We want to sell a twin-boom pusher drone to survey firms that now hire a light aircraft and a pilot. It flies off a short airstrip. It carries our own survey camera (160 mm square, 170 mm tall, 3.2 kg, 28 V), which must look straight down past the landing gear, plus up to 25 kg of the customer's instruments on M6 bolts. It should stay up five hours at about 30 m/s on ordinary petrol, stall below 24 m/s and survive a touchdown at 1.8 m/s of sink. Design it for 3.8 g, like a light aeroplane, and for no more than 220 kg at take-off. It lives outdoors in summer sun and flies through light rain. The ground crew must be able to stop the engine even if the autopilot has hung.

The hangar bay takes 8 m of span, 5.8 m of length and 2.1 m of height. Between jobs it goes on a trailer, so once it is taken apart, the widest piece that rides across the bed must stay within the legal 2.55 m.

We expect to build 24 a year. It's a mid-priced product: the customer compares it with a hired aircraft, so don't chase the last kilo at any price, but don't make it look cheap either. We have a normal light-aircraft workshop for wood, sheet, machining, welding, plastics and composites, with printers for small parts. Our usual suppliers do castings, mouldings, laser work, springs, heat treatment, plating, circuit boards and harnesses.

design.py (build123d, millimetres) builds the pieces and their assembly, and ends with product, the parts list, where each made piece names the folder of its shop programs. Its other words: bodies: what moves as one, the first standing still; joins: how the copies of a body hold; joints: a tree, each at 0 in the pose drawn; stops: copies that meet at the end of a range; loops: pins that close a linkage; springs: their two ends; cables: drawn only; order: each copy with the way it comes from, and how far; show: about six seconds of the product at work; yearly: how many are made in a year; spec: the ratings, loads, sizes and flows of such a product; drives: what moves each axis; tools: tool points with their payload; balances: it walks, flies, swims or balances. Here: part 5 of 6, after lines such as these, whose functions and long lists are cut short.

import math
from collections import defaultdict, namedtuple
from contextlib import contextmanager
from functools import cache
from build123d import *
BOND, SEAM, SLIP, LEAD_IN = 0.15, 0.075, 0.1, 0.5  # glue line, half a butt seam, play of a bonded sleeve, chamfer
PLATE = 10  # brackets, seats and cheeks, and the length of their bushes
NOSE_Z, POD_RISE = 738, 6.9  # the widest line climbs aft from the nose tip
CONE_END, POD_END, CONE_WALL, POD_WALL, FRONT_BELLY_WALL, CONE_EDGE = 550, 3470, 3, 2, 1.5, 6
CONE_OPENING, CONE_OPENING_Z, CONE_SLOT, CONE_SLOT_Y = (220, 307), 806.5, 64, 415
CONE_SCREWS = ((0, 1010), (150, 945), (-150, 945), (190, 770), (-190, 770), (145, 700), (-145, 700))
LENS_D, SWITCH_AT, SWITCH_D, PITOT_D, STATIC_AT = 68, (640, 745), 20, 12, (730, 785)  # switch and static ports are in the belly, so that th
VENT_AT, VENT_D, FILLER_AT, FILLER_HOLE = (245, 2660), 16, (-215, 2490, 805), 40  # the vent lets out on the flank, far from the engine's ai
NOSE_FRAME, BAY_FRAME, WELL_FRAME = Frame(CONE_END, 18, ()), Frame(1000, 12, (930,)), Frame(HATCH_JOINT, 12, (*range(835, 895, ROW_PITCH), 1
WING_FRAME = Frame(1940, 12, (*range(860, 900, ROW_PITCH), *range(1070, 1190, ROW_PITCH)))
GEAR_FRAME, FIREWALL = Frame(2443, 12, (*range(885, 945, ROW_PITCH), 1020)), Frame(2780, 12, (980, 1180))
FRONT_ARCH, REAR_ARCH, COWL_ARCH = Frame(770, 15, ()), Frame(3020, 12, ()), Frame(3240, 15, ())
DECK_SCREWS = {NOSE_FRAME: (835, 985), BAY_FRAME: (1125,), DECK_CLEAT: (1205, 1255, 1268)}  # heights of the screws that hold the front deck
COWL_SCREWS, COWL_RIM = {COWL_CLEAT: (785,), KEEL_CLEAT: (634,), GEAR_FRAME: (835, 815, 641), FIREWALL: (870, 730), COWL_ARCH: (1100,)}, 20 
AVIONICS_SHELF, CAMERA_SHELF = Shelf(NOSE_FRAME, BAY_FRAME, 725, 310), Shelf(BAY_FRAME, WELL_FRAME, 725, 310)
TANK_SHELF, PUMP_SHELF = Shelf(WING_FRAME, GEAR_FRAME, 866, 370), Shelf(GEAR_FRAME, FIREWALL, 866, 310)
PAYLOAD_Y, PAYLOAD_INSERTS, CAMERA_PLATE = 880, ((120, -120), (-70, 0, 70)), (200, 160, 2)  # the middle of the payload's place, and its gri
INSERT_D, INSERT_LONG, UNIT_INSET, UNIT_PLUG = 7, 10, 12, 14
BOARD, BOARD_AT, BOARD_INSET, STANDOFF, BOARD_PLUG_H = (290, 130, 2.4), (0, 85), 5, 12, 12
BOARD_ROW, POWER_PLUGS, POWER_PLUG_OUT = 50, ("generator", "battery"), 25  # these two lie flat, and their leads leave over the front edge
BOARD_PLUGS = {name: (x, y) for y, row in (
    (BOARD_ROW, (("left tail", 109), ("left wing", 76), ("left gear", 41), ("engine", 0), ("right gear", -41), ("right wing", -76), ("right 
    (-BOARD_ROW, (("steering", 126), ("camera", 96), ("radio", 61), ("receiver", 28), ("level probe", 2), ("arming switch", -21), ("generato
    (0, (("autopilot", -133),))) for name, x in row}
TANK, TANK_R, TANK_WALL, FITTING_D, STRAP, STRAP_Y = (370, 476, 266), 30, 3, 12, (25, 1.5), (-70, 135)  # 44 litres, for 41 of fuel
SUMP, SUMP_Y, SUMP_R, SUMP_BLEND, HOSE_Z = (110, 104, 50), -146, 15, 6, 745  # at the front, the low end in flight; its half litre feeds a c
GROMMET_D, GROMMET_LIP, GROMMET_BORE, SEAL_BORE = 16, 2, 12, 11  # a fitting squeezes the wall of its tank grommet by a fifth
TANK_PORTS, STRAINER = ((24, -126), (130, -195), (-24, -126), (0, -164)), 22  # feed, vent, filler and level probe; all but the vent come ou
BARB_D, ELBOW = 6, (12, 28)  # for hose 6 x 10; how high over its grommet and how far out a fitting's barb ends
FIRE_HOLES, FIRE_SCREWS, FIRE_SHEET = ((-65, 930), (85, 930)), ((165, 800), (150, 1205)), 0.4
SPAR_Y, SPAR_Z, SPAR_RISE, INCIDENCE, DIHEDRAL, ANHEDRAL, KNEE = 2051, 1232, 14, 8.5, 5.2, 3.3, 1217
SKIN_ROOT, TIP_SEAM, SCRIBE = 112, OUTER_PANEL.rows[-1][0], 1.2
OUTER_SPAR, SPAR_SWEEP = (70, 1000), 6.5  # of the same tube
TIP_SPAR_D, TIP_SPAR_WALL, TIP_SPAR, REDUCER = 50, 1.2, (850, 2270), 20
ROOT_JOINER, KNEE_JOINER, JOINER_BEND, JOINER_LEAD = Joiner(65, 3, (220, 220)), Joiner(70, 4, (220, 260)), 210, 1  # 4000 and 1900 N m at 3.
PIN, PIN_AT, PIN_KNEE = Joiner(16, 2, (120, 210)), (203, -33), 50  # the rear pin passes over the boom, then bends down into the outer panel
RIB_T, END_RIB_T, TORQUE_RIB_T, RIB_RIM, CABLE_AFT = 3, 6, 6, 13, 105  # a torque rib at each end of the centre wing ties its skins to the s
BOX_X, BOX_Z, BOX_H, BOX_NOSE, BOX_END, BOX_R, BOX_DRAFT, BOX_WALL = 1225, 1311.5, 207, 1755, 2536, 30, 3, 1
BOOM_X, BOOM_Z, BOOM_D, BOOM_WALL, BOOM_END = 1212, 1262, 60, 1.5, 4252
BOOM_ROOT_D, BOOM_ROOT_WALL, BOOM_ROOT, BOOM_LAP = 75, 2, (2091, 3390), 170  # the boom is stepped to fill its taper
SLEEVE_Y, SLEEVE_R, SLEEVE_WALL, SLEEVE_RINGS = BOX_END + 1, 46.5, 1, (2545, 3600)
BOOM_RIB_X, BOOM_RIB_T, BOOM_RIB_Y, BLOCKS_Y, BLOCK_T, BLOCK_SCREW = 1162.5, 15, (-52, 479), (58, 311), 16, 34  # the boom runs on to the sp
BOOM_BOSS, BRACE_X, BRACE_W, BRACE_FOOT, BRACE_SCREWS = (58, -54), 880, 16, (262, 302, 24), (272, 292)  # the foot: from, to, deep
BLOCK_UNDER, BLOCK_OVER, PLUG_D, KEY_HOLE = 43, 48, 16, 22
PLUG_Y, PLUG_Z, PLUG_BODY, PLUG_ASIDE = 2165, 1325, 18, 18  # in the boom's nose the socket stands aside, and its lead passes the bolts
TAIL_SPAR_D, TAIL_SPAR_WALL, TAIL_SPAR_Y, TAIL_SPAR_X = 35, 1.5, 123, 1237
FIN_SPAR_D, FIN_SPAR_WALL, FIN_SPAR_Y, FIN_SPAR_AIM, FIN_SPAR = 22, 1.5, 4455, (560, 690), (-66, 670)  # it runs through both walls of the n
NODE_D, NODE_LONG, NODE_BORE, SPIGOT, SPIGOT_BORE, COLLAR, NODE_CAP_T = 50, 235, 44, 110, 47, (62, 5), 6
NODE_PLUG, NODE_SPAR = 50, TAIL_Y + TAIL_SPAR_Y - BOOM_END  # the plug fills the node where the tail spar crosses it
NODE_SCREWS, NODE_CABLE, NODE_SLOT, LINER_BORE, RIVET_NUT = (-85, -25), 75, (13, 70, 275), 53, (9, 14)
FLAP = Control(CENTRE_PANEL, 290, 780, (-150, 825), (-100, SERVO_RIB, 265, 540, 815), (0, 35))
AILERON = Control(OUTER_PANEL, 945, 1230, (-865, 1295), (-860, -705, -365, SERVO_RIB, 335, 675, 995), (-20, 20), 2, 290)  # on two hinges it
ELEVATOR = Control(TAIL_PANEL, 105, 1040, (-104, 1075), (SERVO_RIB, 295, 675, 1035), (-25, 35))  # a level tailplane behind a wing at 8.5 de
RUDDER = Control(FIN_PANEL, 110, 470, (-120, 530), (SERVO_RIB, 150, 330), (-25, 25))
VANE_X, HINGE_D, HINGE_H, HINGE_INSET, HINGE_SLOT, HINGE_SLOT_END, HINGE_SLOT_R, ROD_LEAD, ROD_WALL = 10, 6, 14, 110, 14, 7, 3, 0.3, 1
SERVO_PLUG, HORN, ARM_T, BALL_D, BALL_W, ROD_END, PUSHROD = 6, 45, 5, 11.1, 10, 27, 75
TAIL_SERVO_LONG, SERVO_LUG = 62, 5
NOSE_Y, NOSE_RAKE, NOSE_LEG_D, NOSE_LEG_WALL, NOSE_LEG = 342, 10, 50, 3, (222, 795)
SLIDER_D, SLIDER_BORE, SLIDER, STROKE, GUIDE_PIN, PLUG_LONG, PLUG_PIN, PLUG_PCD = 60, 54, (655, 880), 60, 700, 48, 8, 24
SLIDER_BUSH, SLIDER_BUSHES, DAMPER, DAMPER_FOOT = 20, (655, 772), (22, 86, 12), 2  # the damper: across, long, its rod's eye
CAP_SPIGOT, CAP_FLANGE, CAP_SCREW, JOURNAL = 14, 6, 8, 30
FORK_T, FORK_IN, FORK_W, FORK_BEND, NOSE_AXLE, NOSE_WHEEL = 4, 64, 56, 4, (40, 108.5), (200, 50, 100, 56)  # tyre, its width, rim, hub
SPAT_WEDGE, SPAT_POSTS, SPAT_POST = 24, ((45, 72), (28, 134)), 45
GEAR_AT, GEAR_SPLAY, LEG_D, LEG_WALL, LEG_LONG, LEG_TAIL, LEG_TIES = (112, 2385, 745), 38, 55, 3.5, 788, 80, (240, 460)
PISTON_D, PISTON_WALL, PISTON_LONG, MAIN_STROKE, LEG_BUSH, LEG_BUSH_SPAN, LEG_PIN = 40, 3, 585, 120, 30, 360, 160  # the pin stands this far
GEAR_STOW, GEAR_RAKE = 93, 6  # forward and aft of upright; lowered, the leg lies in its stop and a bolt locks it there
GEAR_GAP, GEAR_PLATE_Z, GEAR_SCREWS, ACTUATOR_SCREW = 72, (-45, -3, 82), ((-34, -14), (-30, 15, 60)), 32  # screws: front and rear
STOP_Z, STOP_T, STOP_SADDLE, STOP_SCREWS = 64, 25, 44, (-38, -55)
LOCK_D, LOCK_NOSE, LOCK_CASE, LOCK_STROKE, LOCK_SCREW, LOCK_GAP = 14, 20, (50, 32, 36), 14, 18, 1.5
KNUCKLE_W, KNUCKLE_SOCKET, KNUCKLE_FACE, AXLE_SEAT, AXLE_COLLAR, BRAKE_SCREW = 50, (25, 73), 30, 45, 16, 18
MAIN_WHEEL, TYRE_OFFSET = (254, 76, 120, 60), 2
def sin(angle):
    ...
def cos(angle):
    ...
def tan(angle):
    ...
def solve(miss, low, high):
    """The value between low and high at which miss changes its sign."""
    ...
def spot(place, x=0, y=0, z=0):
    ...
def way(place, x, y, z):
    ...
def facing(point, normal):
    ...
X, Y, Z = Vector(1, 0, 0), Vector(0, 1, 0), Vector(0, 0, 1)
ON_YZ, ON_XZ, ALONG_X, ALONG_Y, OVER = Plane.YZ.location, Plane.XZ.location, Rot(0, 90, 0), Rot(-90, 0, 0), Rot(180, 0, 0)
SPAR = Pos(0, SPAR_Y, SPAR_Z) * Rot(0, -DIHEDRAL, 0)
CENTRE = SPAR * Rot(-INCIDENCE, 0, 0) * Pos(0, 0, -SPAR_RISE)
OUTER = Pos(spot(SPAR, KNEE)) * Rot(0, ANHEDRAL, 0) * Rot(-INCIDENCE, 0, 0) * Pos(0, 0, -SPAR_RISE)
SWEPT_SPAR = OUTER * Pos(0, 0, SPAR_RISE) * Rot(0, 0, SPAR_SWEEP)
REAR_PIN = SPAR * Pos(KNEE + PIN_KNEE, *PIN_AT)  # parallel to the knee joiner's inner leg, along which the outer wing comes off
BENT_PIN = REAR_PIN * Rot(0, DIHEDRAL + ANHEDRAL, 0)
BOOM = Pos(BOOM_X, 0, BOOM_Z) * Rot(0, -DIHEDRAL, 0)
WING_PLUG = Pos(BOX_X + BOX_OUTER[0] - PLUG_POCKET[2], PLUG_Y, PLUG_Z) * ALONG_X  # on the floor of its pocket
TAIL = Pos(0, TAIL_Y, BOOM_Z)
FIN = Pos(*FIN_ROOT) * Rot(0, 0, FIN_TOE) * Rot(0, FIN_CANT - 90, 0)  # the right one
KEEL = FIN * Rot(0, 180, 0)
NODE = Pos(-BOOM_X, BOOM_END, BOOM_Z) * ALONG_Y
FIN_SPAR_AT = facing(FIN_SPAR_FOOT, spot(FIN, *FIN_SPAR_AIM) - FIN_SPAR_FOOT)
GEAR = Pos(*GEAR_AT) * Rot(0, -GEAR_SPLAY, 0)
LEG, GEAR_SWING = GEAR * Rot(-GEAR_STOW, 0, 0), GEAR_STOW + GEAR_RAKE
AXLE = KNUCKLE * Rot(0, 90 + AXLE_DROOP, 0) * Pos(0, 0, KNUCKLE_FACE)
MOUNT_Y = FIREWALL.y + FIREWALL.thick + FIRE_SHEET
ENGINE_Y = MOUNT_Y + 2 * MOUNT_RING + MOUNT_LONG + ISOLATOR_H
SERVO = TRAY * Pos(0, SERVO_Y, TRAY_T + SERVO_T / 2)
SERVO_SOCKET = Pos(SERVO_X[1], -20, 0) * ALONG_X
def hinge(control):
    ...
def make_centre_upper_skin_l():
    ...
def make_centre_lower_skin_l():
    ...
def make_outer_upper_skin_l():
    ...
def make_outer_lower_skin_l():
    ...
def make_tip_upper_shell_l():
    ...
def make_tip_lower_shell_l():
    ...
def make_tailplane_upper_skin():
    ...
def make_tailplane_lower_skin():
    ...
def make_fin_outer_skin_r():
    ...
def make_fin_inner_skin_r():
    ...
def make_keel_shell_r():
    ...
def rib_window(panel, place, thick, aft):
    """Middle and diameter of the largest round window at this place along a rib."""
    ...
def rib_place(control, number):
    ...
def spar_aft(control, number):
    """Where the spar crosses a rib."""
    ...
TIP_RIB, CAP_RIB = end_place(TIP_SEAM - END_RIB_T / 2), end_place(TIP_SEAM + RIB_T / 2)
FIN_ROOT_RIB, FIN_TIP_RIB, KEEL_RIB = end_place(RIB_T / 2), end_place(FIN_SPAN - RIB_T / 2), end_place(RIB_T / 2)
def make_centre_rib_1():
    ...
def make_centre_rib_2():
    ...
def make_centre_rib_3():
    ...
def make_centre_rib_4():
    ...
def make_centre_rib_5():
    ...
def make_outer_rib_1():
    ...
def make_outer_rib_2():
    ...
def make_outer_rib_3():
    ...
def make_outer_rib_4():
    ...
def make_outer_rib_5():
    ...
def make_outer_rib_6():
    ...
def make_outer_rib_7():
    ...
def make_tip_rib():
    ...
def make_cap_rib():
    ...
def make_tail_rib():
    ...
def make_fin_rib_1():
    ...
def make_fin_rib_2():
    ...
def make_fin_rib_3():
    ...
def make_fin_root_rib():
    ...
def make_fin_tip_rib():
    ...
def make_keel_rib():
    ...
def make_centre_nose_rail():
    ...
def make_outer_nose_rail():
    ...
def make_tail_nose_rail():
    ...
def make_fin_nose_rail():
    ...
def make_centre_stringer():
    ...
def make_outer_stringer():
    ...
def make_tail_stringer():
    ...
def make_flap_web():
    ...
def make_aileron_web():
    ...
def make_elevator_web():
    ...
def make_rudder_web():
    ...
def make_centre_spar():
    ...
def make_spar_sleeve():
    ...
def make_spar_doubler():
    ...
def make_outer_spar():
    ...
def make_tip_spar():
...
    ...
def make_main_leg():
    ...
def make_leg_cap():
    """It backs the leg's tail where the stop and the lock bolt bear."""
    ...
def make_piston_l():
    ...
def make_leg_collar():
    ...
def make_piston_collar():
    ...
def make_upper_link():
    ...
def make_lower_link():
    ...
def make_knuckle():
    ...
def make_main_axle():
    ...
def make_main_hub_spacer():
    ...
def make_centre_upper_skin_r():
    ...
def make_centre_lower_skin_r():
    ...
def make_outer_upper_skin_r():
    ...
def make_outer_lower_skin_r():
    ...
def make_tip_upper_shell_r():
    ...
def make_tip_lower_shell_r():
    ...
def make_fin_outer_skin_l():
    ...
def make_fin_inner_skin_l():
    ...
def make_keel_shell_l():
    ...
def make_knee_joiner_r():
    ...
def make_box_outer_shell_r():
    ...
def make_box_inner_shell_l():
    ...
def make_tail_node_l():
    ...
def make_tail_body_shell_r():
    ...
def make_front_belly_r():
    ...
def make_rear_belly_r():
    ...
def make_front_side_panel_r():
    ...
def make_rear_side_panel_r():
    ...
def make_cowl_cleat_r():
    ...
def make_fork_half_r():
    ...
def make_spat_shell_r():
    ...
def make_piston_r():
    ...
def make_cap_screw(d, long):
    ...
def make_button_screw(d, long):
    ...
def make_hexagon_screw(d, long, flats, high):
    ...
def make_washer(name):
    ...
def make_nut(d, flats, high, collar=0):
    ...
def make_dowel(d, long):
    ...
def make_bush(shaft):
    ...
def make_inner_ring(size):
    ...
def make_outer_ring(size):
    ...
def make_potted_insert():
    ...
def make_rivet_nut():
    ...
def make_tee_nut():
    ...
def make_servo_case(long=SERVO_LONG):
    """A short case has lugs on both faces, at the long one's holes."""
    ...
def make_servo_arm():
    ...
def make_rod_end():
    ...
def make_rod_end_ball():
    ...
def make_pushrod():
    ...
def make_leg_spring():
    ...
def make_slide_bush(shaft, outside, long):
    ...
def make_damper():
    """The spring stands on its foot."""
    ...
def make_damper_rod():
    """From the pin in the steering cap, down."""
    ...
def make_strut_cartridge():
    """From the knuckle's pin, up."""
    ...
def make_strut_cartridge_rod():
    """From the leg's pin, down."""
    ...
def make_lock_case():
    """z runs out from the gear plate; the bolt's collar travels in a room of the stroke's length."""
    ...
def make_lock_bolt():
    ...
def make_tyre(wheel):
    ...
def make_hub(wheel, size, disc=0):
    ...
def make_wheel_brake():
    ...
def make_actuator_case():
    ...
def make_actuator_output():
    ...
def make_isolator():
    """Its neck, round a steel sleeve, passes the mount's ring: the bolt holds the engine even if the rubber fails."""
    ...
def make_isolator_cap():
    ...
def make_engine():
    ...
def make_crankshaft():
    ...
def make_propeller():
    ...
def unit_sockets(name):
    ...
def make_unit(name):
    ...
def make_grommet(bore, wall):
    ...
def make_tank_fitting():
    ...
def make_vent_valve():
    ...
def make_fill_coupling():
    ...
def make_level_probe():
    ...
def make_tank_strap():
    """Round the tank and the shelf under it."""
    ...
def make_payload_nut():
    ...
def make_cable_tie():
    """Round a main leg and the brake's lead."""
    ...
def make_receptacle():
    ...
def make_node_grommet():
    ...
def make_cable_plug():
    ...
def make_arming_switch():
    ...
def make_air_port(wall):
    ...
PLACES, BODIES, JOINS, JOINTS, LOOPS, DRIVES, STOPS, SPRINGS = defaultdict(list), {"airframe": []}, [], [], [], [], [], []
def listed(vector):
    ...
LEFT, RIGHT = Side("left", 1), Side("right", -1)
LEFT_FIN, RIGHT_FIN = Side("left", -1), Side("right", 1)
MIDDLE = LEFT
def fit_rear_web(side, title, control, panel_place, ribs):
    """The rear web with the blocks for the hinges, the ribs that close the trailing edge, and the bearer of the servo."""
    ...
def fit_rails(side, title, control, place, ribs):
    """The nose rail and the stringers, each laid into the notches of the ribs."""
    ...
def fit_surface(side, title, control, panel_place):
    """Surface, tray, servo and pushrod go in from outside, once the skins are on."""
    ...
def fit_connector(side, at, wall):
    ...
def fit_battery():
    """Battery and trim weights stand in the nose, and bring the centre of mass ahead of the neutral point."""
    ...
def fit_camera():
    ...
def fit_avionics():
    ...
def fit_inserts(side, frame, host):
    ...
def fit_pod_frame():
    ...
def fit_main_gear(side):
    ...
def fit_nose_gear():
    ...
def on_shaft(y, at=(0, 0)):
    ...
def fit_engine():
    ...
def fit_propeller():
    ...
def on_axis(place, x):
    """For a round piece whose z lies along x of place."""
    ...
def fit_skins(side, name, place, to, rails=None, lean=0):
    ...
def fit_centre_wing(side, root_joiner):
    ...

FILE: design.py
def fit_outer_wing(side):
    """It comes off with its joiner and its rear pin, which leaves 2.54 m for the road."""
    out, swept = way(SPAR, 1, 0, 0), way(SWEPT_SPAR, 1, 0, 0)
    with side.group(f"{side.word} outer wing", out * (KNEE_JOINER.legs[0] + 100)):
        spar = side.fit("Outer spar", on_axis(SWEPT_SPAR, OUTER_SPAR[0]), across="Y")
        with side.group(f"{side.word} tip spar", swept * 300):
            tip_spar = side.fit("Tip spar", on_axis(SWEPT_SPAR, TIP_SPAR[0]))
            side.fit("Spar reducer", [on_axis(SWEPT_SPAR, x) for x in (TIP_SPAR[0], OUTER_SPAR[1] - REDUCER)], swept * -300, to=tip_spar + spar)
        ribs = [side.fit(f"Outer rib {k}", OUTER * rib_place(AILERON, k), swept * 2300, across="Z", to=spar if k < 5 else tip_spar)[0] for k in range(1, len(AILERON.ribs) + 1)]
        tip_rib = side.fit("Tip rib", OUTER * TIP_RIB, swept * 60, across="Z", to=tip_spar)
        side.fit(f"Knee joiner {side.hand}", SPAR * Pos(KNEE, 0, 0), swept * -KNEE_JOINER.legs[1], to=spar)
        side.fit("Rear pin", REAR_PIN, way(BENT_PIN, -PIN.legs[1], 0, 0), across="Y", to=ribs[:2])
        web_copy = fit_rear_web(side, "Aileron", AILERON, OUTER, ribs)
        skins = fit_skins(side, f"Outer {{}} skin {side.hand}", OUTER, ribs + tip_rib + web_copy, fit_rails(side, "Outer", AILERON, OUTER, ribs))
        fit_surface(side, "Aileron", AILERON, OUTER)
        cap_rib = side.fit("Cap rib", OUTER * CAP_RIB, way(OUTER, 40, 0, 0), across="Z", to=tip_rib)
        caps = fit_skins(side, f"Tip {{}} shell {side.hand}", OUTER, cap_rib)
        JOINS.extend([*pair, "glue"] for pair in zip(skins, caps))
    side.screw("Cap screw M8x110", [SPAR * Pos(BOOM_RIB_X, 0, BOOM_BOSS[1]) * OVER], then=[way(SPAR, 0, 0, -90)])


def fit_boom(side):
    def on_boom(y):
        return BOOM * Pos(0, y) * ALONG_Y * Rot(0, 0, 90)

    (nose, step), start = BOOM_ROOT, BOOM_ROOT[1] - BOOM_LAP
    with side.group(f"{side.word} boom", Y * (BOX_END - nose + 60)):
        root = side.fit("Boom root", on_boom(nose), across="Y")
        with side.group(f"{side.word} boom plug", Y * -50):
            side.fit("Plug ring", on_boom(nose + END_RIB_T / 2), to=root)
            fit_connector(side, on_boom(nose) * Pos(0, -PLUG_ASIDE) * OVER, END_RIB_T)
        with side.group(f"{side.word} boom tail", Y * (BOOM_LAP + 20)):
            boom = side.fit("Boom", on_boom(start), across="Y")
            side.fit("Boom reducer", [on_boom(y) for y in (start, step - REDUCER)], Y * -(BOOM_LAP + 20), to=boom + root)
            side.fit("Boom liner", on_boom(BOOM_END - SPIGOT), Y * (SPIGOT + 20), across="Y", to=boom)
        rings = [side.fit(name, Pos(BOOM_X, y, BOOM_Z) * ON_XZ, Y * (BOOM_END + 20 - y), to=to)[0] for name, y, to in zip(("Front ring", "Middle ring"), SLEEVE_RINGS, (root, boom))]
        upper = side.fit("Upper sleeve", Pos(BOOM_X, SLEEVE_Y, BOOM_Z), Z * 70, to=rings)
        side.fit("Lower sleeve", Pos(BOOM_X, SLEEVE_Y, BOOM_Z) * Rot(0, 180, 0), Z * -70, to=rings + upper)
    side.screw("Button screw M8x90", [BOOM * Pos(0, SPAR_Y + y, -BLOCK_UNDER) * OVER for y in BLOCKS_Y])


def fit_fin(side, tail_spar):
    up, out, plug_at = way(FIN_SPAR_AT, 0, 0, 1), way(FIN, 0, 0, 1), NODE * Pos(0, 0, NODE_SPAR - NODE_PLUG / 2)
    with side.group(f"{side.word} fin", X * -150):
        node = side.fit(f"Tail node {side.hand}", NODE, to=tail_spar)
        plug = side.fit("Node plug", plug_at, Y * NODE_LONG, to=node + tail_spar)
        side.push("Node grommet", [NODE * facing((end * NODE_D / 2, 0, NODE_CABLE), X * end) for end in (1, -1)], 10, to=node, how="press")
        side.push("Rivet nut", [NODE * facing(NODE_SCREW_WAY * (LINER_BORE / 2 - 0.5) + Z * z, NODE_SCREW_WAY) for z in NODE_SCREWS], 20, to=node, how="crimp")
        spar = side.fit("Fin spar", FIN_PIN * Pos(0, 0, FIN_SPAR[0]), up * 120, across="Y", to=node)
        side.push("Dowel 6x50", [FIN_PIN * Pos(-NODE_D / 2, 0, 0) * ALONG_X], 60, to=node + spar, how="press")
        ribs = [side.fit(f"Fin rib {k}", FIN * rib_place(RUDDER, k), up * 700, across="Z", to=spar)[0] for k in range(1, len(RUDDER.ribs) + 1)]
        ribs += fit_rear_web(side, "Rudder", RUDDER, FIN, ribs) + fit_rails(side, "Fin", RUDDER, FIN, ribs)[1]
        ends = side.fit("Fin root rib", FIN * FIN_ROOT_RIB, up * -60, across="Z", to=spar)
        outer = side.fit(f"Fin outer skin {side.hand}", FIN, out * 120, to=ribs + ends)
        ends += side.fit("Fin tip rib", FIN * FIN_TIP_RIB, out * -80, across="Z", to=outer)
        inner = side.fit(f"Fin inner skin {side.hand}", FIN, out * -120, to=ribs + ends + outer)
        fit_surface(side, "Rudder", RUDDER, FIN)
        side.fit("Keel rib", KEEL * KEEL_RIB, up * -60, across="Z", to=ends[:1])
        keel = side.fit(f"Keel shell {side.hand}", KEEL, out * -80, to=inner)
        side.fit(f"Keel shell {'L' if side.hand == 'R' else 'R'}", FIN, out * 80, to=outer + keel)
    side.fit("Dowel 8x50", plug_at, Y * -(NODE_SPAR + SPIGOT + NODE_PLUG), to=plug + tail_spar, how="press")
    with side.group(f"{side.word} node cap", Y * -30):
        side.fit("Node cap", NODE * Pos(0, 0, -SPIGOT), to=node)
        fit_connector(side, NODE * Pos(0, 0, -SPIGOT) * OVER, NODE_CAP_T)


def fit_tail():
    with MIDDLE.group("tail", Y * (SPIGOT + 80)):
        spar, ribs, webs = MIDDLE.fit("Tail spar", on_axis(TAIL * Pos(0, TAIL_SPAR_Y), -TAIL_SPAR_X) * Rot(0, 0, 90)), [], []
        for side in (LEFT, RIGHT):
            half = side.fit("Tail rib", [TAIL * rib_place(ELEVATOR, k + 1) for k in range(len(ELEVATOR.ribs))], X * TAIL_SPAR_X, across="Z", to=spar)
            ribs, webs = ribs + half, webs + fit_rear_web(side, "Elevator", ELEVATOR, TAIL, half)
        skins = fit_skins(MIDDLE, "Tailplane {} skin", TAIL, ribs + webs, fit_rails(MIDDLE, "Tail", ELEVATOR, TAIL, ribs))
        for skin, at in zip(skins, (TAIL * Rot(0, 180, 0), TAIL)):
            half = MIDDLE.fit("Tail body shell L", at, way(at, 0, 0, 100), to=[skin])
            MIDDLE.fit("Tail body shell R", at, way(at, 0, 0, 100), to=[skin, *half])
        for side, fin in ((LEFT, LEFT_FIN), (RIGHT, RIGHT_FIN)):
            fit_surface(side, "Elevator", ELEVATOR, TAIL)
            fit_fin(fin, spar)
    for side in (LEFT, RIGHT):
        side.screw("Button screw M6x12", [BOOM * Pos(0, BOOM_END + y, -BOOM_D / 2) * OVER for y in NODE_SCREWS])


def fit_deck(name, arches, to=()):
    with MIDDLE.group(name.lower(), Z * 500):
        shell = MIDDLE.fit(name, Pos(), to=to)
        for arch_name, frame in arches.items():
            with MIDDLE.group(arch_name.lower(), Z * -300):
                host = MIDDLE.fit(arch_name, frame_place(frame), to=shell)
                for side in (LEFT, RIGHT):
                    fit_inserts(side, frame, host)
    return shell

def fit_pod_skins(frames):
    with MIDDLE.group("nose cone", Y * -500):
        cone = MIDDLE.fit("Nose cone", Pos())
        for x, z in CONE_SCREWS:
            MIDDLE.push("Tee nut", [facing((x, CONE_END - CONE_WALL, z), -Y)], 12, [Vector(-x, 0, CONE_OPENING_Z - z), Y * 60], to=cone, how="press")
        MIDDLE.push("Pitot port", [facing((0, 0, NOSE_Z), -Y)], 30, to=cone, how="snap")
    for x, z in CONE_SCREWS:
        MIDDLE.screw("Cap screw M5x25", [facing((x, NOSE_FRAME.y + NOSE_FRAME.thick, z), Y)], "Washer M5", [Vector(2 * x, 0, 0) if x else Z * 300])
    fit_avionics()
    fit_camera()
    fronts, front_frames = [], frames[NOSE_FRAME] + frames[BAY_FRAME] + frames[WELL_FRAME] + frames[WING_FRAME]
    for side in (LEFT, RIGHT):
        fronts += side.fit(f"Front belly {side.hand}", Pos(), Z * -400, to=front_frames + fronts)
        side.push("Static port", [STATIC_PORT * Pos(0, 0, BOND)], 30, to=fronts[-1:], how="snap")
    RIGHT.push("Arming switch", [SWITCH_PORT * Pos(0, 0, BOND)], 40, to=fronts[-1:], how="snap")
    middle_deck = fit_deck("Middle deck", {}, frames[WELL_FRAME] + frames[WING_FRAME])
    fit_deck("Rear deck", {"Rear arch": REAR_ARCH, "Cowl arch": COWL_ARCH}, middle_deck + frames[GEAR_FRAME] + frames[FIREWALL])
    fit_deck("Front deck", {"Front arch": FRONT_ARCH})  # it comes off, and the camera, the avionics and the payload lift out
    for side in (LEFT, RIGHT):
        side.screw("Button screw M4x10", cowl_screws(DECK_SCREWS, -BOND, DECK_SCREWS))
    with MIDDLE.group("engine cowl", Z * -500):  # it comes off, and the main gear, the engine, the pump, their controller and the tank's fittings come out underneath
        half = LEFT.fit("Rear belly L", Pos())
        RIGHT.fit("Rear belly R", Pos(), X * 50, to=half)
    for side in (LEFT, RIGHT):
        side.screw("Button screw M4x10", cowl_screws(COWL_SCREWS, -BOND))
    for side in (LEFT, RIGHT):
        side.fit(f"Front side panel {side.hand}", FLAT.location, Vector(30, 0, 0), Vector(10, -60, -60), Vector(140, 0, -400))
        side.fit(f"Rear side panel {side.hand}", FLAT.location, Vector(5, 0, 0.5), Vector(25, 300, -10), X * 200)
        side.screw("Button screw M4x10", panel_screws(sum(PANEL_FRAMES.values(), ())))


def fit_aircraft():
    frames = fit_pod_frame()
    for side in (LEFT, RIGHT):
        fit_main_gear(side)
    fit_nose_gear()
    fit_battery()
    fit_engine()
    with MIDDLE.group("centre wing", Z * 300):
        root_joiner = MIDDLE.fit("Root joiner", Pos(0, SPAR_Y, SPAR_Z))
        for side in (LEFT, RIGHT):
            fit_centre_wing(side, root_joiner)
    for side in (LEFT, RIGHT):
        for pair, y, end in zip(WING_BOLTS, (WING_FRAME.y, GEAR_FRAME.y + GEAR_FRAME.thick), (-1, 1)):
            side.screw("Cap screw M8x45", [facing((x, y, z), Y * end) for x, z in pair], "Large washer M8", [Y * 30 * end, Z * 150])
    fit_pod_skins(frames)
    for side in (LEFT, RIGHT):
        fit_boom(side)
    fit_tail()
    for side in (LEFT, RIGHT):
        fit_outer_wing(side)
    fit_propeller()


fit_aircraft()


# ---------------------------------------------------------------- cables and hoses

CABLES, SERVO_LEAD, POWER_LEAD, FUEL_HOSE = [], 5, 10, 10
FORE_RUN_Z, WELL_RUN_Z, AFT_RUN_Z, COIL_R, COIL_PITCH = 825, 1130, 1165, 25, 15  # over the avionics, the wheels and the tank; the service loops


def lay(d, *points, side=MIDDLE, finish="black rubber", bodies=()):
    """A run of straight lengths with round corners. bodies: those of its last points, where they move."""
    points, owners = [Vector(p) for p in points], ["airframe"] * (len(points) - len(bodies)) + list(bodies)
    legs = [b - a for a, b in zip(points, points[1:])]
    turns = [0, *(a.get_angle(b) for a, b in zip(legs, legs[1:])), 0]
    wanted = [turn and 4 * d * tan(turn / 2) + d for turn in turns]
    room = [min(1, 0.96 * leg.length / (a + b)) for leg, a, b in zip(legs, wanted, wanted[1:])]
    stations = [(owners[0], points[0], legs[0])]
    for k in range(1, len(legs)):
        before, after, back = legs[k - 1].normalized(), legs[k].normalized(), wanted[k] * min(room[k - 1:k + 1])
        crown = [(owners[k], points[k] + (after - before).normalized() * back * tan(turns[k] / 4), before + after)] if turns[k] > 30 else []
        stations += [(owners[k], points[k] - before * back, before), *crown, (owners[k], points[k] + after * back, after)] if back else []
    through = [[body, [round(v, 2) for v in side.vector(point)], listed(side.vector(heading.normalized()))] for body, point, heading in (*stations, (owners[-1], points[-1], legs[-1]))]
    CABLES.append({"d": d, "finish": finish, "through": through})


def from_board(name, z, shift=0):
    """Out of a plug of the power board, and up to a height."""
    x, y = BOARD_PLUGS[name]
    foot = spot(shelf_place(CAMERA_SHELF), BOARD_AT[0] + x + shift, BOARD_AT[1] + y, STANDOFF + BOARD[2] + BOARD_PLUG_H)
    low = [foot + Vector(0, -out, -BOARD_PLUG_H / 2) for out in (POWER_PLUG_OUT, POWER_PLUG_OUT + 40)] if name in POWER_PLUGS else [foot]
    return [*low, Vector(low[-1].X, low[-1].Y, z)]


def into(socket, straight=45):
    """Into a socket along its z."""
    return [spot(socket, 0, 0, straight), socket.position]


def service_loop(place, turns):
    """Slack in a lead, coiled along z: its plug is drawn out and mated before the joint goes home."""
    return [spot(place, COIL_R * cos(60 * k), COIL_R * sin(60 * k), COIL_PITCH * k / 6) for k in range(6 * turns + 1)]


def into_unit(name, number=0, straight=45):
    return into(unit_place(name) * unit_sockets(name)[number] * Pos(0, 0, UNIT_PLUG), straight)


def into_servo(case):
    return into(case * SERVO_SOCKET * Pos(0, 0, SERVO_PLUG), 40)


def through_rib(panel_place, control, number, aft, shift=0):
    place = rib_place(control, number)
    (x, y), _ = rib_window(control.panel, place, RIB_T, spar_aft(control, number) + aft)
    return spot(panel_place * place, x + shift, y)


def lay_wing(side):
    def to_root(plug, shift, lane):
        aft = 90 + (lane - 1) * 10
        x = 42 - 10 * lane
        return [*from_board(plug, AFT_RUN_Z, shift), (x, SPAR_Y - 40, AFT_RUN_Z), (x, SPAR_Y + aft, AFT_RUN_Z), (x, SPAR_Y + aft, spot(SPAR, x, 0, -9).Z), spot(SPAR, SKIN_ROOT, aft, -9)]

    def to_box(lane):
        return [*(through_rib(CENTRE, FLAP, k, CABLE_AFT, 8 * lane - 8) for k in (1, len(FLAP.ribs))), spot(SPAR, BOOM_RIB_X + 15, CABLE_AFT + 8 * lane - 8, -18)]

    flap, aileron = CENTRE * hinge(FLAP), OUTER * hinge(AILERON)

    stop, cap = BOOM * Pos(PLUG_ASIDE, BOOM_ROOT[0]) * ALONG_Y, Pos(BOOM_X, BOOM_END - SPIGOT, BOOM_Z) * ALONG_Y * OVER
    over_spar = [spot(SPAR, KNEE - 12, aft, z) for aft, z in ((CABLE_AFT, -10), (55, 41), (-100, 41))] + [spot(stop, COIL_R, -100, -215)]
    lay(SERVO_LEAD, *to_root("left wing", 4, 0), *(through_rib(CENTRE, FLAP, 1, CABLE_AFT, -8) + way(flap, x, 0, 0) for x in (0, 125)), spot(flap, 135, -260, 15), *into_servo(flap * SERVO), side=side)
    lay(SERVO_LEAD, *to_root("left wing", -4, 1), *to_box(1), *into(WING_PLUG * Pos(0, 0, -22) * OVER, 32), side=side)
    lay(SERVO_LEAD, *to_root("left tail", 0, 2), *to_box(2), *over_spar, *service_loop(stop * Pos(0, 0, -210), 4), *into(stop * Pos(0, 0, -35) * OVER, 85), side=side)
    lay(SERVO_LEAD, *into(WING_PLUG * Pos(0, 0, 35), 23)[::-1], *service_loop(Pos(through_rib(OUTER, AILERON, 1, CABLE_AFT)) * on_axis(Rot(0, ANHEDRAL, 0), 55), 2),
        *(through_rib(OUTER, AILERON, k, CABLE_AFT) for k in (2, 3, 4)), spot(aileron, 130, -215, 8), *into_servo(aileron * SERVO), side=side)
    lay(SERVO_LEAD, *into(stop * Pos(0, 0, 22), 560)[::-1], spot(cap, 12, -20, 190), *service_loop(cap * Pos(0, 0, 140) * OVER, 2),
        *into(cap * Pos(0, 0, 35), 30), side=side)
    node, elevator = Vector(BOOM_X, BOOM_END + NODE_CABLE, BOOM_Z), TAIL * hinge(ELEVATOR)
    ahead = through_rib(TAIL, ELEVATOR, 2, -62)
    lay(SERVO_LEAD, spot(cap, 0, 0, -22) - X * 3, node - X * 3, through_rib(TAIL, ELEVATOR, 4, -62), ahead, ahead - X * 60, ahead + Vector(-110, 25, 24), ahead + Vector(-150, 100, 24),
        *into_servo(elevator * SERVO), side=side)
    rudder, mirrored = FIN * hinge(RUDDER), RIGHT.vector
    fin = [spot(FIN, 30, 82, 18), spot(FIN, 36, 250, 18), through_rib(FIN, RUDDER, 1, 70), spot(rudder, 125, -215, 8), *into_servo(rudder * SERVO)]
    lay(SERVO_LEAD, spot(cap, 0, 0, -22) + X * 3, node + X * 3, *map(mirrored, fin), side=side)


def lay_gear(side):
    case, leg, strut = GEAR * Pos(GEAR_GAP / 2 + PLATE, 0, 0) * ALONG_X, f"{side.word} main leg", f"{side.word} main strut"
    first, rise = from_board("left gear", WELL_RUN_Z)
    lay(SERVO_LEAD, first, rise, rise + Y * 150, (160, WING_FRAME.y - 180, 980), (215, WING_FRAME.y - 70, 825), (215, WING_FRAME.y + 100, 825),
        *into(case * Pos(18 * side.sign, -165, 34) * ON_XZ), side=side)
    lock = GEAR * Rot(GEAR_RAKE, 0, 0) * Pos(GEAR_GAP / 2 + PLATE + 18, -LOCK_CASE[0] / 2, STOP_Z) * ON_XZ
    lay(4, *into(case * Pos(-34, -43, 6) * ON_XZ, 35)[::-1], *into(lock, 45), side=side)
    tied = [spot(LEG, x, LEG_D / 2 + 2.3 + off, -z) for x, off, z in ((24, 4, 120), (0, 0, LEG_TIES[0] - 30), (0, 0, LEG_TIES[1] + 30))]
    slack = [spot(LEG, -25, 65, -LEG_END - 60), *into(AXLE * Pos(0, KNUCKLE_W / 2 + 14, -28) * OVER, 25)]
    lay(4, *into(case * Pos(43, 25, 15) * ALONG_X, 25)[::-1], spot(GEAR, 33, -5, -66), *tied, *slack, side=side, bodies=[leg] * len(tied) + [strut] * len(slack))


def lay_pod():
    def past_payload(x, z):
        return [(x, unit_place("Camera").position.Y + 70, z), (x, PAYLOAD_Y - 100, z)]

    def aft(plug, x):
        return [*from_board(plug, AFT_RUN_Z), (x, WING_FRAME.y - 60, AFT_RUN_Z), (x, GEAR_FRAME.y - 170, AFT_RUN_Z), (x, GEAR_FRAME.y - 50, 1255), (x, GEAR_FRAME.y + 80, 1255)]

    def over(points, z):
        return [Vector(points[0].X, points[0].Y, z), *points]

    def into_switch(y):
        return [RIGHT.vector(point) for point in into(Pos(0, y) * SWITCH_PORT * Pos(0, 0, -32) * OVER, 28)]

    def fire_hole(number, y):
        return FIRE_HOLES[number][0], FIREWALL.y + y, FIRE_HOLES[number][1]

    def from_tank(number, straight):
        return into(shelf_place(TANK_SHELF) * TANK_HOLES[number] * Pos(0, ELBOW[1], GROMMET_LIP + ELBOW[0]) * ALONG_Y, straight)[::-1]

    def from_sump(number):
        x = math.copysign(FUEL_HOSE / 2 + 1, TANK_PORTS[number][0])
        return [*from_tank(number, 45), (x, GEAR_FRAME.y - 200, HOSE_Z), (x, GEAR_FRAME.y + 60, HOSE_Z)]

    def air_hose(number, z, *points):
        lay(SERVO_LEAD, *points, *over(into_unit("Autopilot", number, 30), z), finish="clear")

    lay(POWER_LEAD, *from_board("battery", FORE_RUN_Z + 20), (-150, BAY_FRAME.y + 30, FORE_RUN_Z + 20), past_payload(-150, FORE_RUN_Z + 20)[1], (-94, CONE_END + 50, 785), (-94, CONE_END - 30, 785), *into_unit("Battery", 0, 70), finish="red rubber")
    camera = into_unit("Camera", 0, 22)
    lay(SERVO_LEAD, *from_board("camera", camera[0].Z), *camera)
    servo = into_servo(STEERING_SERVO)
    lay(SERVO_LEAD, *from_board("steering", FORE_RUN_Z), *past_payload(160, FORE_RUN_Z), (92, CONE_END + 50, 900), (92, CONE_END - 20, 900), servo[0] + Vector(40, 80, 20), *servo)
    lay(SERVO_LEAD, *from_board("arming switch", FORE_RUN_Z), *past_payload(-162, FORE_RUN_Z), (-162, SWITCH_AT[0] + 30, 800), *into_switch(4))
    lay(4, *into_unit("Battery", 1, 20)[::-1], (-98, SWITCH_AT[0] - 220, 803), (-98, CONE_END + 45, 803), (-160, SWITCH_AT[0] - 20, 800), *into_switch(-4))
    for name, plug, d, x, z in (("Autopilot", "autopilot", POWER_LEAD, -150, FORE_RUN_Z + 60), ("Data radio", "radio", SERVO_LEAD, 150, FORE_RUN_Z + 20)):
        lay(d, *from_board(plug, z), *past_payload(x, z), *over(into_unit(name, 0, 5 * d), z))
    receiver = into_unit("Satellite receiver", 0, 20)
    lay(4, *from_board("receiver", FORE_RUN_Z - 20), (115, unit_place("Camera").position.Y + 135, FORE_RUN_Z - 20), (115, receiver[0].Y, 900), (115, receiver[0].Y, receiver[0].Z), *receiver)
    air_hose(1, 915, (0, 26, NOSE_Z), (0, 48, NOSE_Z), (0, 68, 790), (0, 235, 895), *service_loop(Plane((0, 290, 872), Z, -X).location, 4),  # slack enough to draw the cone off
             (-85, 390, 890), (-85, CONE_END - 20, 890), (-85, CONE_END + 20, 912))
    for number, side in ((2, RIGHT), (3, LEFT)):
        port = [side.vector(point) for point in into(STATIC_PORT * Pos(0, 0, -26) * OVER, 35)[::-1]]
        air_hose(number, 800, *port, (side.sign * 110, STATIC_AT[0] + 25, 800))
    under_shelf = PUMP_SHELF.z - 45
    probe = spot(shelf_place(TANK_SHELF) * TANK_HOLES[-1], 0, -18, GROMMET_LIP + 6)
    lay(4, *from_board("level probe", AFT_RUN_Z - 12), (0, WING_FRAME.y - 40, AFT_RUN_Z - 12), (0, WING_FRAME.y - 40, probe.Z), probe)
    lay(SERVO_LEAD, *aft("engine", 8), *over(into_unit("Engine controller", 1), 1060))
    lay(POWER_LEAD, *aft("generator", -8), *over(into_unit("Starter contactor", 1, 110), 1130), finish="red rubber")
    lay(POWER_LEAD, *over(into_unit("Starter contactor", 0, 50), 985)[::-1], *over(into_unit("Engine controller", 0, 75), 985), finish="red rubber")
    lay(4, *into_unit("Starter contactor", 2, 150)[::-1], *into_unit("Engine controller", 4, 35))
    lay(4, *into_unit("Engine controller", 3, 70)[::-1], *into_unit("Fuel pump", 0, 35))
    lay(POWER_LEAD, *into_unit("Engine controller", 2, 25)[::-1], fire_hole(0, -20), fire_hole(0, 60), (-45, ENGINE_Y + 35, 1010), *into(on_shaft(ENGINE_Y + 35, (0, 72)) * ALONG_Y, 40), finish="black silicone")
    lay(FUEL_HOSE, *from_sump(0), (110, GEAR_FRAME.y + 230, under_shelf), *over(into_unit("Fuel pump", 2, 45), under_shelf))
    lay(FUEL_HOSE, *into_unit("Fuel pump", 1, 15)[::-1], fire_hole(1, -15), fire_hole(1, 50), (160, MOUNT_Y + 110, 1100), (118, ENGINE_Y - 10, 1185), (90, ENGINE_Y + 55, 1238),
        *into(on_shaft(ENGINE_Y + CYLINDER_Z, (35, -84)) * ALONG_X, 45), finish="red silicone")  # in a fire sleeve
    vent, top = Vector(*VENT_AT, solve(lambda z: side_x(VENT_AT[1], z) - VENT_AT[0], 700, 900) - 20), from_tank(1, 170)
    lay(FUEL_HOSE, *top, (0, GEAR_FRAME.y - 90, top[0].Z - 3), (0, GEAR_FRAME.y + 70, top[0].Z - 3), vent + Z * 170, vent)
    lay(FUEL_HOSE, *from_sump(2), (-95, FILLER_AT[1] + 10, under_shelf - 20), (-95, FILLER_AT[1] + 10, 950), *into(Pos(*FILLER_AT) * Pos(0, 0, 34), 110))  # the tank is filled and drained from outside, through its sump


for hand in (LEFT, RIGHT):
    lay_wing(hand)
    lay_gear(hand)
lay_pod()

if __name__ == "__main__":
    shapes = {
        "Nose frame": make_nose_frame(),
        "Camera shelf": make_camera_shelf(),
        "Bay frame": make_bay_frame(),
        "Avionics shelf": make_avionics_shelf(),
        "Power board": make_power_board(),
        "Well frame": make_well_frame(),
        "Receiver bracket": make_receiver_bracket(),
        "Splash shield": make_splash_shield(),
        "Keel longeron": make_keel_longeron(),
        "Wing frame": make_wing_frame(),
        "Front yoke": make_front_yoke(),
        "Tank shelf": make_tank_shelf(),
        "Fuel tank": make_fuel_tank(),
        "Gear frame": make_gear_frame(),
        "Rear yoke": make_rear_yoke(),
        "Gear beam": make_gear_beam(),
        "Pump shelf": make_pump_shelf(),
        "Firewall": make_firewall(),
        "Filler bracket": make_filler_bracket(),
        "Keel cleat": make_keel_cleat(),
        "Deck cleat": make_deck_cleat(),
        "Upper longeron": make_upper_longeron(),
        "Panel cleat": make_panel_cleat(),
        "Cowl cleat L": make_cowl_cleat_l(),
        "Cowl cleat R": make_cowl_cleat_r(),
        "Gear plate": make_gear_plate(),
        "Trunnion": make_trunnion(),
        "Main leg": make_main_leg(),
        "Leg cap": make_leg_cap(),
        "Leg collar": make_leg_collar(),
        "Piston collar": make_piston_collar(),
        "Upper link": make_upper_link(),
        "Lower link": make_lower_link(),
        "Piston L": make_piston_l(),
        "Knuckle": make_knuckle(),
        "Main axle": make_main_axle(),
        "Main hub spacer": make_main_hub_spacer(),
        "Down stop": make_down_stop(),
        "Piston R": make_piston_r(),
        "Nose leg": make_nose_leg(),
        "Leg plug": make_leg_plug(),
        "Steering tube": make_steering_tube(),
        "Leg spring": make_leg_spring(),
        "Steering cap": make_steering_cap(),
        "Lower seat": make_lower_seat(),
        "Upper seat": make_upper_seat(),
        "Steering arm": make_steering_arm(),
        "Gear cheek": make_gear_cheek(),
        "Fork half L": make_fork_half_l(),
        "Fork half R": make_fork_half_r(),
        "Nose hub spacer": make_nose_hub_spacer(),
        "Nose axle": make_nose_axle(),
        "Nose axle collar": make_nose_axle_collar(),
        "Spat shell L": make_spat_shell_l(),
        "Spat shell R": make_spat_shell_r(),
        "Battery shelf": make_battery_shelf(),
        "Trim weight": make_trim_weight(),
        "Fire shield": make_fire_shield(),
        "Mount ring": make_mount_ring(),
        "Mount strut": make_mount_strut(),
        "Cylinder shield": make_cylinder_shield(),
        "Silencer shield": make_silencer_shield(),
        "Propeller spool": make_propeller_spool(),
        "Root joiner": make_root_joiner(),
        "Centre spar": make_centre_spar(),
        "Spar doubler": make_spar_doubler(),
        "Spar sleeve": make_spar_sleeve(),
        "Boom brace": make_boom_brace(),
        "Boom rib": make_boom_rib(),
        "Socket block": make_socket_block(),
        "Box end plate": make_box_end_plate(),
        "Box former": make_box_former(),
        "Box inner shell L": make_box_inner_shell_l(),
        "Box outer shell L": make_box_outer_shell_l(),
        "Centre rib 5": make_centre_rib_5(),
        "Centre rib 4": make_centre_rib_4(),
        "Centre rib 3": make_centre_rib_3(),
        "Centre rib 2": make_centre_rib_2(),
        "Centre rib 1": make_centre_rib_1(),
        "Flap web": make_flap_web(),
        "Hinge block": make_hinge_block(),
        "Trailing rib": make_trailing_rib(),
        "Tray bearer": make_tray_bearer(),
        "Centre nose rail": make_centre_nose_rail(),
        "Centre stringer": make_centre_stringer(),
        "Centre lower skin L": make_centre_lower_skin_l(),
        "Centre upper skin L": make_centre_upper_skin_l(),
        "Flap skin": make_flap_skin(),
        "Flap edge strip": make_flap_edge_strip(),
        "Vane rib": make_vane_rib(),
        "Horn": make_horn(),
        "Hinge arm": make_hinge_arm(),
        "Flap rod": make_flap_rod(),
        "Servo tray": make_servo_tray(),
        "Root rib": make_root_rib(),
        "Box inner shell R": make_box_inner_shell_r(),
        "Box outer shell R": make_box_outer_shell_r(),
        "Centre lower skin R": make_centre_lower_skin_r(),
        "Centre upper skin R": make_centre_upper_skin_r(),
        "Nose cone": make_nose_cone(),
        "Camera plate": make_camera_plate(),
        "Avionics tray": make_avionics_tray(),
        "Front belly L": make_front_belly_l(),
        "Front belly R": make_front_belly_r(),
        "Front deck": make_front_deck(),
        "Middle deck": make_middle_deck(),
        "Front arch": make_front_arch(),
        "Rear deck": make_rear_deck(),
        "Rear arch": make_rear_arch(),
        "Cowl arch": make_cowl_arch(),
        "Rear belly L": make_rear_belly_l(),
        "Rear belly R": make_rear_belly_r(),
        "Front side panel L": make_front_side_panel_l(),
        "Rear side panel L": make_rear_side_panel_l(),
        "Front side panel R": make_front_side_panel_r(),
        "Rear side panel R": make_rear_side_panel_r(),
        "Boom root": make_boom_root(),
        "Plug ring": make_plug_ring(),
        "Boom": make_boom(),
        "Boom reducer": make_boom_reducer(),
        "Boom liner": make_boom_liner(),
        "Front ring": make_front_ring(),
        "Middle ring": make_middle_ring(),
        "Upper sleeve": make_upper_sleeve(),
        "Lower sleeve": make_lower_sleeve(),
        "Tail spar": make_tail_spar(),
        "Tail rib": make_tail_rib(),
        "Elevator web": make_elevator_web(),
        "Tail nose rail": make_tail_nose_rail(),
        "Tail stringer": make_tail_stringer(),
        "Tailplane lower skin": make_tailplane_lower_skin(),
        "Tailplane upper skin": make_tailplane_upper_skin(),
        "Tail body shell L": make_tail_body_shell_l(),
        "Tail body shell R": make_tail_body_shell_r(),
        "Elevator skin": make_elevator_skin(),
        "Elevator edge strip": make_elevator_edge_strip(),
        "Elevator rod": make_elevator_rod(),
        "Tail node L": make_tail_node_l(),
        "Node cap": make_node_cap(),
        "Node plug": make_node_plug(),
        "Fin spar": make_fin_spar(),
        "Fin rib 1": make_fin_rib_1(),
        "Fin rib 2": make_fin_rib_2(),
        "Fin rib 3": make_fin_rib_3(),
        "Rudder web": make_rudder_web(),
        "Fin nose rail": make_fin_nose_rail(),
        "Fin root rib": make_fin_root_rib(),
        "Fin outer skin L": make_fin_outer_skin_l(),
        "Fin tip rib": make_fin_tip_rib(),
        "Fin inner skin L": make_fin_inner_skin_l(),
        "Rudder skin": make_rudder_skin(),
        "Rudder edge strip": make_rudder_edge_strip(),
        "Rudder rod": make_rudder_rod(),
        "Keel rib": make_keel_rib(),
        "Keel shell L": make_keel_shell_l(),
        "Keel shell R": make_keel_shell_r(),
        "Tail node R": make_tail_node_r(),
        "Fin outer skin R": make_fin_outer_skin_r(),
        "Fin inner skin R": make_fin_inner_skin_r(),
        "Outer spar": make_outer_spar(),
        "Tip spar": make_tip_spar(),
        "Spar reducer": make_spar_reducer(),
        "Outer rib 1": make_outer_rib_1(),
        "Outer rib 2": make_outer_rib_2(),
        "Outer rib 3": make_outer_rib_3(),
        "Outer rib 4": make_outer_rib_4(),
        "Outer rib 5": make_outer_rib_5(),
        "Outer rib 6": make_outer_rib_6(),
        "Outer rib 7": make_outer_rib_7(),
        "Tip rib": make_tip_rib(),
        "Knee joiner L": make_knee_joiner_l(),
        "Rear pin": make_rear_pin(),
        "Aileron web": make_aileron_web(),
        "Outer nose rail": make_outer_nose_rail(),
        "Outer stringer": make_outer_stringer(),
        "Outer lower skin L": make_outer_lower_skin_l(),
        "Outer upper skin L": make_outer_upper_skin_l(),
        "Aileron skin": make_aileron_skin(),
        "Aileron edge strip": make_aileron_edge_strip(),
        "Aileron rod": make_aileron_rod(),
        "Cap rib": make_cap_rib(),
        "Tip lower shell L": make_tip_lower_shell_l(),
        "Tip upper shell L": make_tip_upper_shell_l(),

        "Knee joiner R": make_knee_joiner_r(),
        "Outer lower skin R": make_outer_lower_skin_r(),
        "Outer upper skin R": make_outer_upper_skin_r(),
        "Tip lower shell R": make_tip_lower_shell_r(),
        "Tip upper shell R": make_tip_upper_shell_r(),
        "Spinner backplate": make_spinner_backplate(),
        "Crush plate": make_crush_plate(),
        "Spinner": make_spinner(),
        "Potted insert": make_potted_insert(),
        "Payload nut": make_payload_nut(),
        "Autopilot": make_unit("Autopilot"),
        "Data radio": make_unit("Data radio"),
        "Board standoff": make_nut(3, 5.5, STANDOFF),
        "Satellite receiver": make_unit("Satellite receiver"),
        "Tank grommet": make_grommet(SEAL_BORE, TANK_WALL),
        "Tank fitting": make_tank_fitting(),
        "Vent valve": make_vent_valve(),
        "Level probe": make_level_probe(),
        "Tank strap": make_tank_strap(),
        "Engine controller": make_unit("Engine controller"),
        "Starter contactor": make_unit("Starter contactor"),
        "Fuel pump": make_unit("Fuel pump"),
        "Fill coupling": make_fill_coupling(),
        "Panel nut": make_nut(PLUG_D, 20, 3),
        "Journal bush": make_bush(JOURNAL),
        "Gear actuator": make_actuator_case(),
        "Gear actuator output": make_actuator_output(),
        "Lock case": make_lock_case(),
        "Lock bolt": make_lock_bolt(),
        "Leg bush": make_slide_bush(PISTON_D, LEG_D - 2 * LEG_WALL, LEG_BUSH),
        "Strut cartridge": make_strut_cartridge(),
        "Strut cartridge rod": make_strut_cartridge_rod(),
        "Wheel brake": make_wheel_brake(),
        "Main hub": make_hub(MAIN_WHEEL, 6004, 90),
        "Main tyre": make_tyre(MAIN_WHEEL),
        "Bearing 6004 outer ring": make_outer_ring(6004),
        "Bearing 6004 inner ring": make_inner_ring(6004),
        "Cable tie": make_cable_tie(),
        "Slider bush": make_slide_bush(NOSE_LEG_D, SLIDER_BORE, SLIDER_BUSH),
        "Damper": make_damper(),
        "Damper rod": make_damper_rod(),
        "Steering bush": make_bush(SLIDER_D),
        "Servo": make_servo_case(),
        "Servo arm": make_servo_arm(),
        "Pushrod": make_pushrod(),
        "Rod end": make_rod_end(),
        "Rod end ball": make_rod_end_ball(),
        "Spat post": make_nut(5, 8, SPAT_POST),
        "Nose hub": make_hub(NOSE_WHEEL, 6002),
        "Nose tyre": make_tyre(NOSE_WHEEL),
        "Bearing 6002 outer ring": make_outer_ring(6002),
        "Bearing 6002 inner ring": make_inner_ring(6002),
        "Battery": make_unit("Battery"),
        "Firewall grommet": make_grommet(GROMMET_BORE, FIRE_SHEET),
        "Engine": make_engine(),
        "Crankshaft": make_crankshaft(),
        "Isolator": make_isolator(),
        "Isolator cap": make_isolator_cap(),
        "Receptacle": make_receptacle(),
        "Cable plug": make_cable_plug(),
        "Hinge bush": make_bush(HINGE_D),
        "Tee nut": make_tee_nut(),
        "Arming switch": make_arming_switch(),
        "Pitot port": make_air_port(CONE_WALL),
        "Static port": make_air_port(FRONT_BELLY_WALL + 2 * BOND),
        "Camera": make_unit("Camera"),
        "Tail servo": make_servo_case(TAIL_SERVO_LONG),
        "Tail servo arm": make_servo_arm(),
        "Node grommet": make_node_grommet(),
        "Rivet nut": make_rivet_nut(),
        "Propeller": make_propeller(),
        "Button screw M4x10": make_button_screw(4, 10),
        "Button screw M4x16": make_button_screw(4, 16),
        "Button screw M4x20": make_button_screw(4, 20),
        "Button screw M5x10": make_button_screw(5, 10),
        "Button screw M5x20": make_button_screw(5, 20),
        "Button screw M6x12": make_button_screw(6, 12),
        "Button screw M6x16": make_button_screw(6, 16),
        "Button screw M8x16": make_button_screw(8, 16),
        "Button screw M8x90": make_button_screw(8, 90),
        "Cap screw M3x8": make_cap_screw(3, 8),
        "Cap screw M3x14": make_cap_screw(3, 14),
        "Cap screw M5x16": make_cap_screw(5, 16),
        "Cap screw M5x20": make_cap_screw(5, 20),
        "Cap screw M5x25": make_cap_screw(5, 25),
        "Cap screw M6x16": make_cap_screw(6, 16),
        "Cap screw M6x20": make_cap_screw(6, 20),
        "Cap screw M6x25": make_cap_screw(6, 25),
        "Cap screw M6x30": make_cap_screw(6, 30),
        "Cap screw M8x20": make_cap_screw(8, 20),
        "Cap screw M8x25": make_cap_screw(8, 25),
        "Cap screw M8x30": make_cap_screw(8, 30),
        "Cap screw M8x45": make_cap_screw(8, 45),
        "Cap screw M8x75": make_cap_screw(8, 75),
        "Cap screw M8x100": make_cap_screw(8, 100),
        "Cap screw M8x110": make_cap_screw(8, 110),
        "Hexagon screw M8x80": make_hexagon_screw(8, 80, 13, 5.3),
        "Dowel 4x8": make_dowel(4, 8),
        "Dowel 6x8": make_dowel(6, 8),
        "Dowel 6x26": make_dowel(6, 26),
        "Dowel 6x45": make_dowel(6, 45),
        "Dowel 6x50": make_dowel(6, 50),
        "Dowel 6x60": make_dowel(6, 60),
        "Dowel 8x50": make_dowel(8, 50),
        "Dowel 8x60": make_dowel(8, 60),
        "Dowel 8x70": make_dowel(8, 70),
        "Dowel 10x50": make_dowel(10, 50),
        "Dowel 10x55": make_dowel(10, 55),
        "Jam nut": make_nut(5, 8, 2.5),
        "Large washer M6": make_washer("Large washer M6"),
        "Large washer M8": make_washer("Large washer M8"),
        "Lock nut M8": make_nut(8, 13, 6.8, 2.4),
        "Washer M5": make_washer("Washer M5"),
        "Washer M8": make_washer("Washer M8"),
    }
    assembly = Compound(children=[
        *[at * shapes["Nose frame"] for at in PLACES["Nose frame"]],  # Nose frame
        *[at * shapes["Camera shelf"] for at in PLACES["Camera shelf"]],  # Camera shelf
        *[at * shapes["Bay frame"] for at in PLACES["Bay frame"]],  # Bay frame
        *[at * shapes["Avionics shelf"] for at in PLACES["Avionics shelf"]],  # Avionics shelf
        *[at * shapes["Power board"] for at in PLACES["Power board"]],  # Power board
        *[at * shapes["Well frame"] for at in PLACES["Well frame"]],  # Well frame
        *[at * shapes["Receiver bracket"] for at in PLACES["Receiver bracket"]],  # Receiver bracket
        *[at * shapes["Splash shield"] for at in PLACES["Splash shield"]],  # Splash shield
        *[at * shapes["Keel longeron"] for at in PLACES["Keel longeron"]],  # Keel longeron
        *[at * shapes["Wing frame"] for at in PLACES["Wing frame"]],  # Wing frame
        *[at * shapes["Front yoke"] for at in PLACES["Front yoke"]],  # Front yoke
        *[at * shapes["Tank shelf"] for at in PLACES["Tank shelf"]],  # Tank shelf
        *[at * shapes["Fuel tank"] for at in PLACES["Fuel tank"]],  # Fuel tank
        *[at * shapes["Gear frame"] for at in PLACES["Gear frame"]],  # Gear frame
        *[at * shapes["Rear yoke"] for at in PLACES["Rear yoke"]],  # Rear yoke
        *[at * shapes["Gear beam"] for at in PLACES["Gear beam"]],  # Gear beam
        *[at * shapes["Pump shelf"] for at in PLACES["Pump shelf"]],  # Pump shelf
        *[at * shapes["Firewall"] for at in PLACES["Firewall"]],  # Firewall
        *[at * shapes["Filler bracket"] for at in PLACES["Filler bracket"]],  # Filler bracket
        *[at * shapes["Keel cleat"] for at in PLACES["Keel cleat"]],  # Keel cleat
        *[at * shapes["Deck cleat"] for at in PLACES["Deck cleat"]],  # Deck cleat
        *[at * shapes["Upper longeron"] for at in PLACES["Upper longeron"]],  # Upper longeron
        *[at * shapes["Panel cleat"] for at in PLACES["Panel cleat"]],  # Panel cleat
        *[at * shapes["Cowl cleat L"] for at in PLACES["Cowl cleat L"]],  # Cowl cleat L
        *[at * shapes["Cowl cleat R"] for at in PLACES["Cowl cleat R"]],  # Cowl cleat R
        *[at * shapes["Gear plate"] for at in PLACES["Gear plate"]],  # Gear plate
        *[at * shapes["Trunnion"] for at in PLACES["Trunnion"]],  # Trunnion
        *[at * shapes["Main leg"] for at in PLACES["Main leg"]],  # Main leg
        *[at * shapes["Leg cap"] for at in PLACES["Leg cap"]],  # Leg cap
        *[at * shapes["Leg collar"] for at in PLACES["Leg collar"]],  # Leg collar
        *[at * shapes["Piston collar"] for at in PLACES["Piston collar"]],  # Piston collar
        *[at * shapes["Upper link"] for at in PLACES["Upper link"]],  # Upper link
        *[at * shapes["Lower link"] for at in PLACES["Lower link"]],  # Lower link
        *[at * shapes["Piston L"] for at in PLACES["Piston L"]],  # Piston L
        *[at * shapes["Knuckle"] for at in PLACES["Knuckle"]],  # Knuckle
        *[at * shapes["Main axle"] for at in PLACES["Main axle"]],  # Main axle
        *[at * shapes["Main hub spacer"] for at in PLACES["Main hub spacer"]],  # Main hub spacer
        *[at * shapes["Down stop"] for at in PLACES["Down stop"]],  # Down stop
        *[at * shapes["Piston R"] for at in PLACES["Piston R"]],  # Piston R
        *[at * shapes["Nose leg"] for at in PLACES["Nose leg"]],  # Nose leg
        *[at * shapes["Leg plug"] for at in PLACES["Leg plug"]],  # Leg plug
        *[at * shapes["Steering tube"] for at in PLACES["Steering tube"]],  # Steering tube
        *[at * shapes["Leg spring"] for at in PLACES["Leg spring"]],  # Leg spring
        *[at * shapes["Steering cap"] for at in PLACES["Steering cap"]],  # Steering cap
        *[at * shapes["Lower seat"] for at in PLACES["Lower seat"]],  # Lower seat
        *[at * shapes["Upper seat"] for at in PLACES["Upper seat"]],  # Upper seat
        *[at * shapes["Steering arm"] for at in PLACES["Steering arm"]],  # Steering arm
        *[at * shapes["Gear cheek"] for at in PLACES["Gear cheek"]],  # Gear cheek
        *[at * shapes["Fork half L"] for at in PLACES["Fork half L"]],  # Fork half L
        *[at * shapes["Fork half R"] for at in PLACES["Fork half R"]],  # Fork half R
        *[at * shapes["Nose hub spacer"] for at in PLACES["Nose hub spacer"]],  # Nose hub spacer
        *[at * shapes["Nose axle"] for at in PLACES["Nose axle"]],  # Nose axle
        *[at * shapes["Nose axle collar"] for at in PLACES["Nose axle collar"]],  # Nose axle collar
        *[at * shapes["Spat shell L"] for at in PLACES["Spat shell L"]],  # Spat shell L
        *[at * shapes["Spat shell R"] for at in PLACES["Spat shell R"]],  # Spat shell R
        *[at * shapes["Battery shelf"] for at in PLACES["Battery shelf"]],  # Battery shelf
        *[at * shapes["Trim weight"] for at in PLACES["Trim weight"]],  # Trim weight
        *[at * shapes["Fire shield"] for at in PLACES["Fire shield"]],  # Fire shield
        *[at * shapes["Mount ring"] for at in PLACES["Mount ring"]],  # Mount ring
        *[at * shapes["Mount strut"] for at in PLACES["Mount strut"]],  # Mount strut
        *[at * shapes["Cylinder shield"] for at in PLACES["Cylinder shield"]],  # Cylinder shield
        *[at * shapes["Silencer shield"] for at in PLACES["Silencer shield"]],  # Silencer shield
        *[at * shapes["Propeller spool"] for at in PLACES["Propeller spool"]],  # Propeller spool
        *[at * shapes["Root joiner"] for at in PLACES["Root joiner"]],  # Root joiner
        *[at * shapes["Centre spar"] for at in PLACES["Centre spar"]],  # Centre spar
        *[at * shapes["Spar doubler"] for at in PLACES["Spar doubler"]],  # Spar doubler
        *[at * shapes["Spar sleeve"] for at in PLACES["Spar sleeve"]],  # Spar sleeve
        *[at * shapes["Boom brace"] for at in PLACES["Boom brace"]],  # Boom brace
        *[at * shapes["Boom rib"] for at in PLACES["Boom rib"]],  # Boom rib
        *[at * shapes["Socket block"] for at in PLACES["Socket block"]],  # Socket block
        *[at * shapes["Box end plate"] for at in PLACES["Box end plate"]],  # Box end plate
        *[at * shapes["Box former"] for at in PLACES["Box former"]],  # Box former
        *[at * shapes["Box inner shell L"] for at in PLACES["Box inner shell L"]],  # Box inner shell L
        *[at * shapes["Box outer shell L"] for at in PLACES["Box outer shell L"]],  # Box outer shell L
        *[at * shapes["Centre rib 5"] for at in PLACES["Centre rib 5"]],  # Centre rib 5
        *[at * shapes["Centre rib 4"] for at in PLACES["Centre rib 4"]],  # Centre rib 4
        *[at * shapes["Centre rib 3"] for at in PLACES["Centre rib 3"]],  # Centre rib 3
        *[at * shapes["Centre rib 2"] for at in PLACES["Centre rib 2"]],  # Centre rib 2
        *[at * shapes["Centre rib 1"] for at in PLACES["Centre rib 1"]],  # Centre rib 1
        *[at * shapes["Flap web"] for at in PLACES["Flap web"]],  # Flap web
        *[at * shapes["Hinge block"] for at in PLACES["Hinge block"]],  # Hinge block
        *[at * shapes["Trailing rib"] for at in PLACES["Trailing rib"]],  # Trailing rib
        *[at * shapes["Tray bearer"] for at in PLACES["Tray bearer"]],  # Tray bearer
        *[at * shapes["Centre nose rail"] for at in PLACES["Centre nose rail"]],  # Centre nose rail
        *[at * shapes["Centre stringer"] for at in PLACES["Centre stringer"]],  # Centre stringer
        *[at * shapes["Centre lower skin L"] for at in PLACES["Centre lower skin L"]],  # Centre lower skin L
        *[at * shapes["Centre upper skin L"] for at in PLACES["Centre upper skin L"]],  # Centre upper skin L
        *[at * shapes["Flap skin"] for at in PLACES["Flap skin"]],  # Flap skin
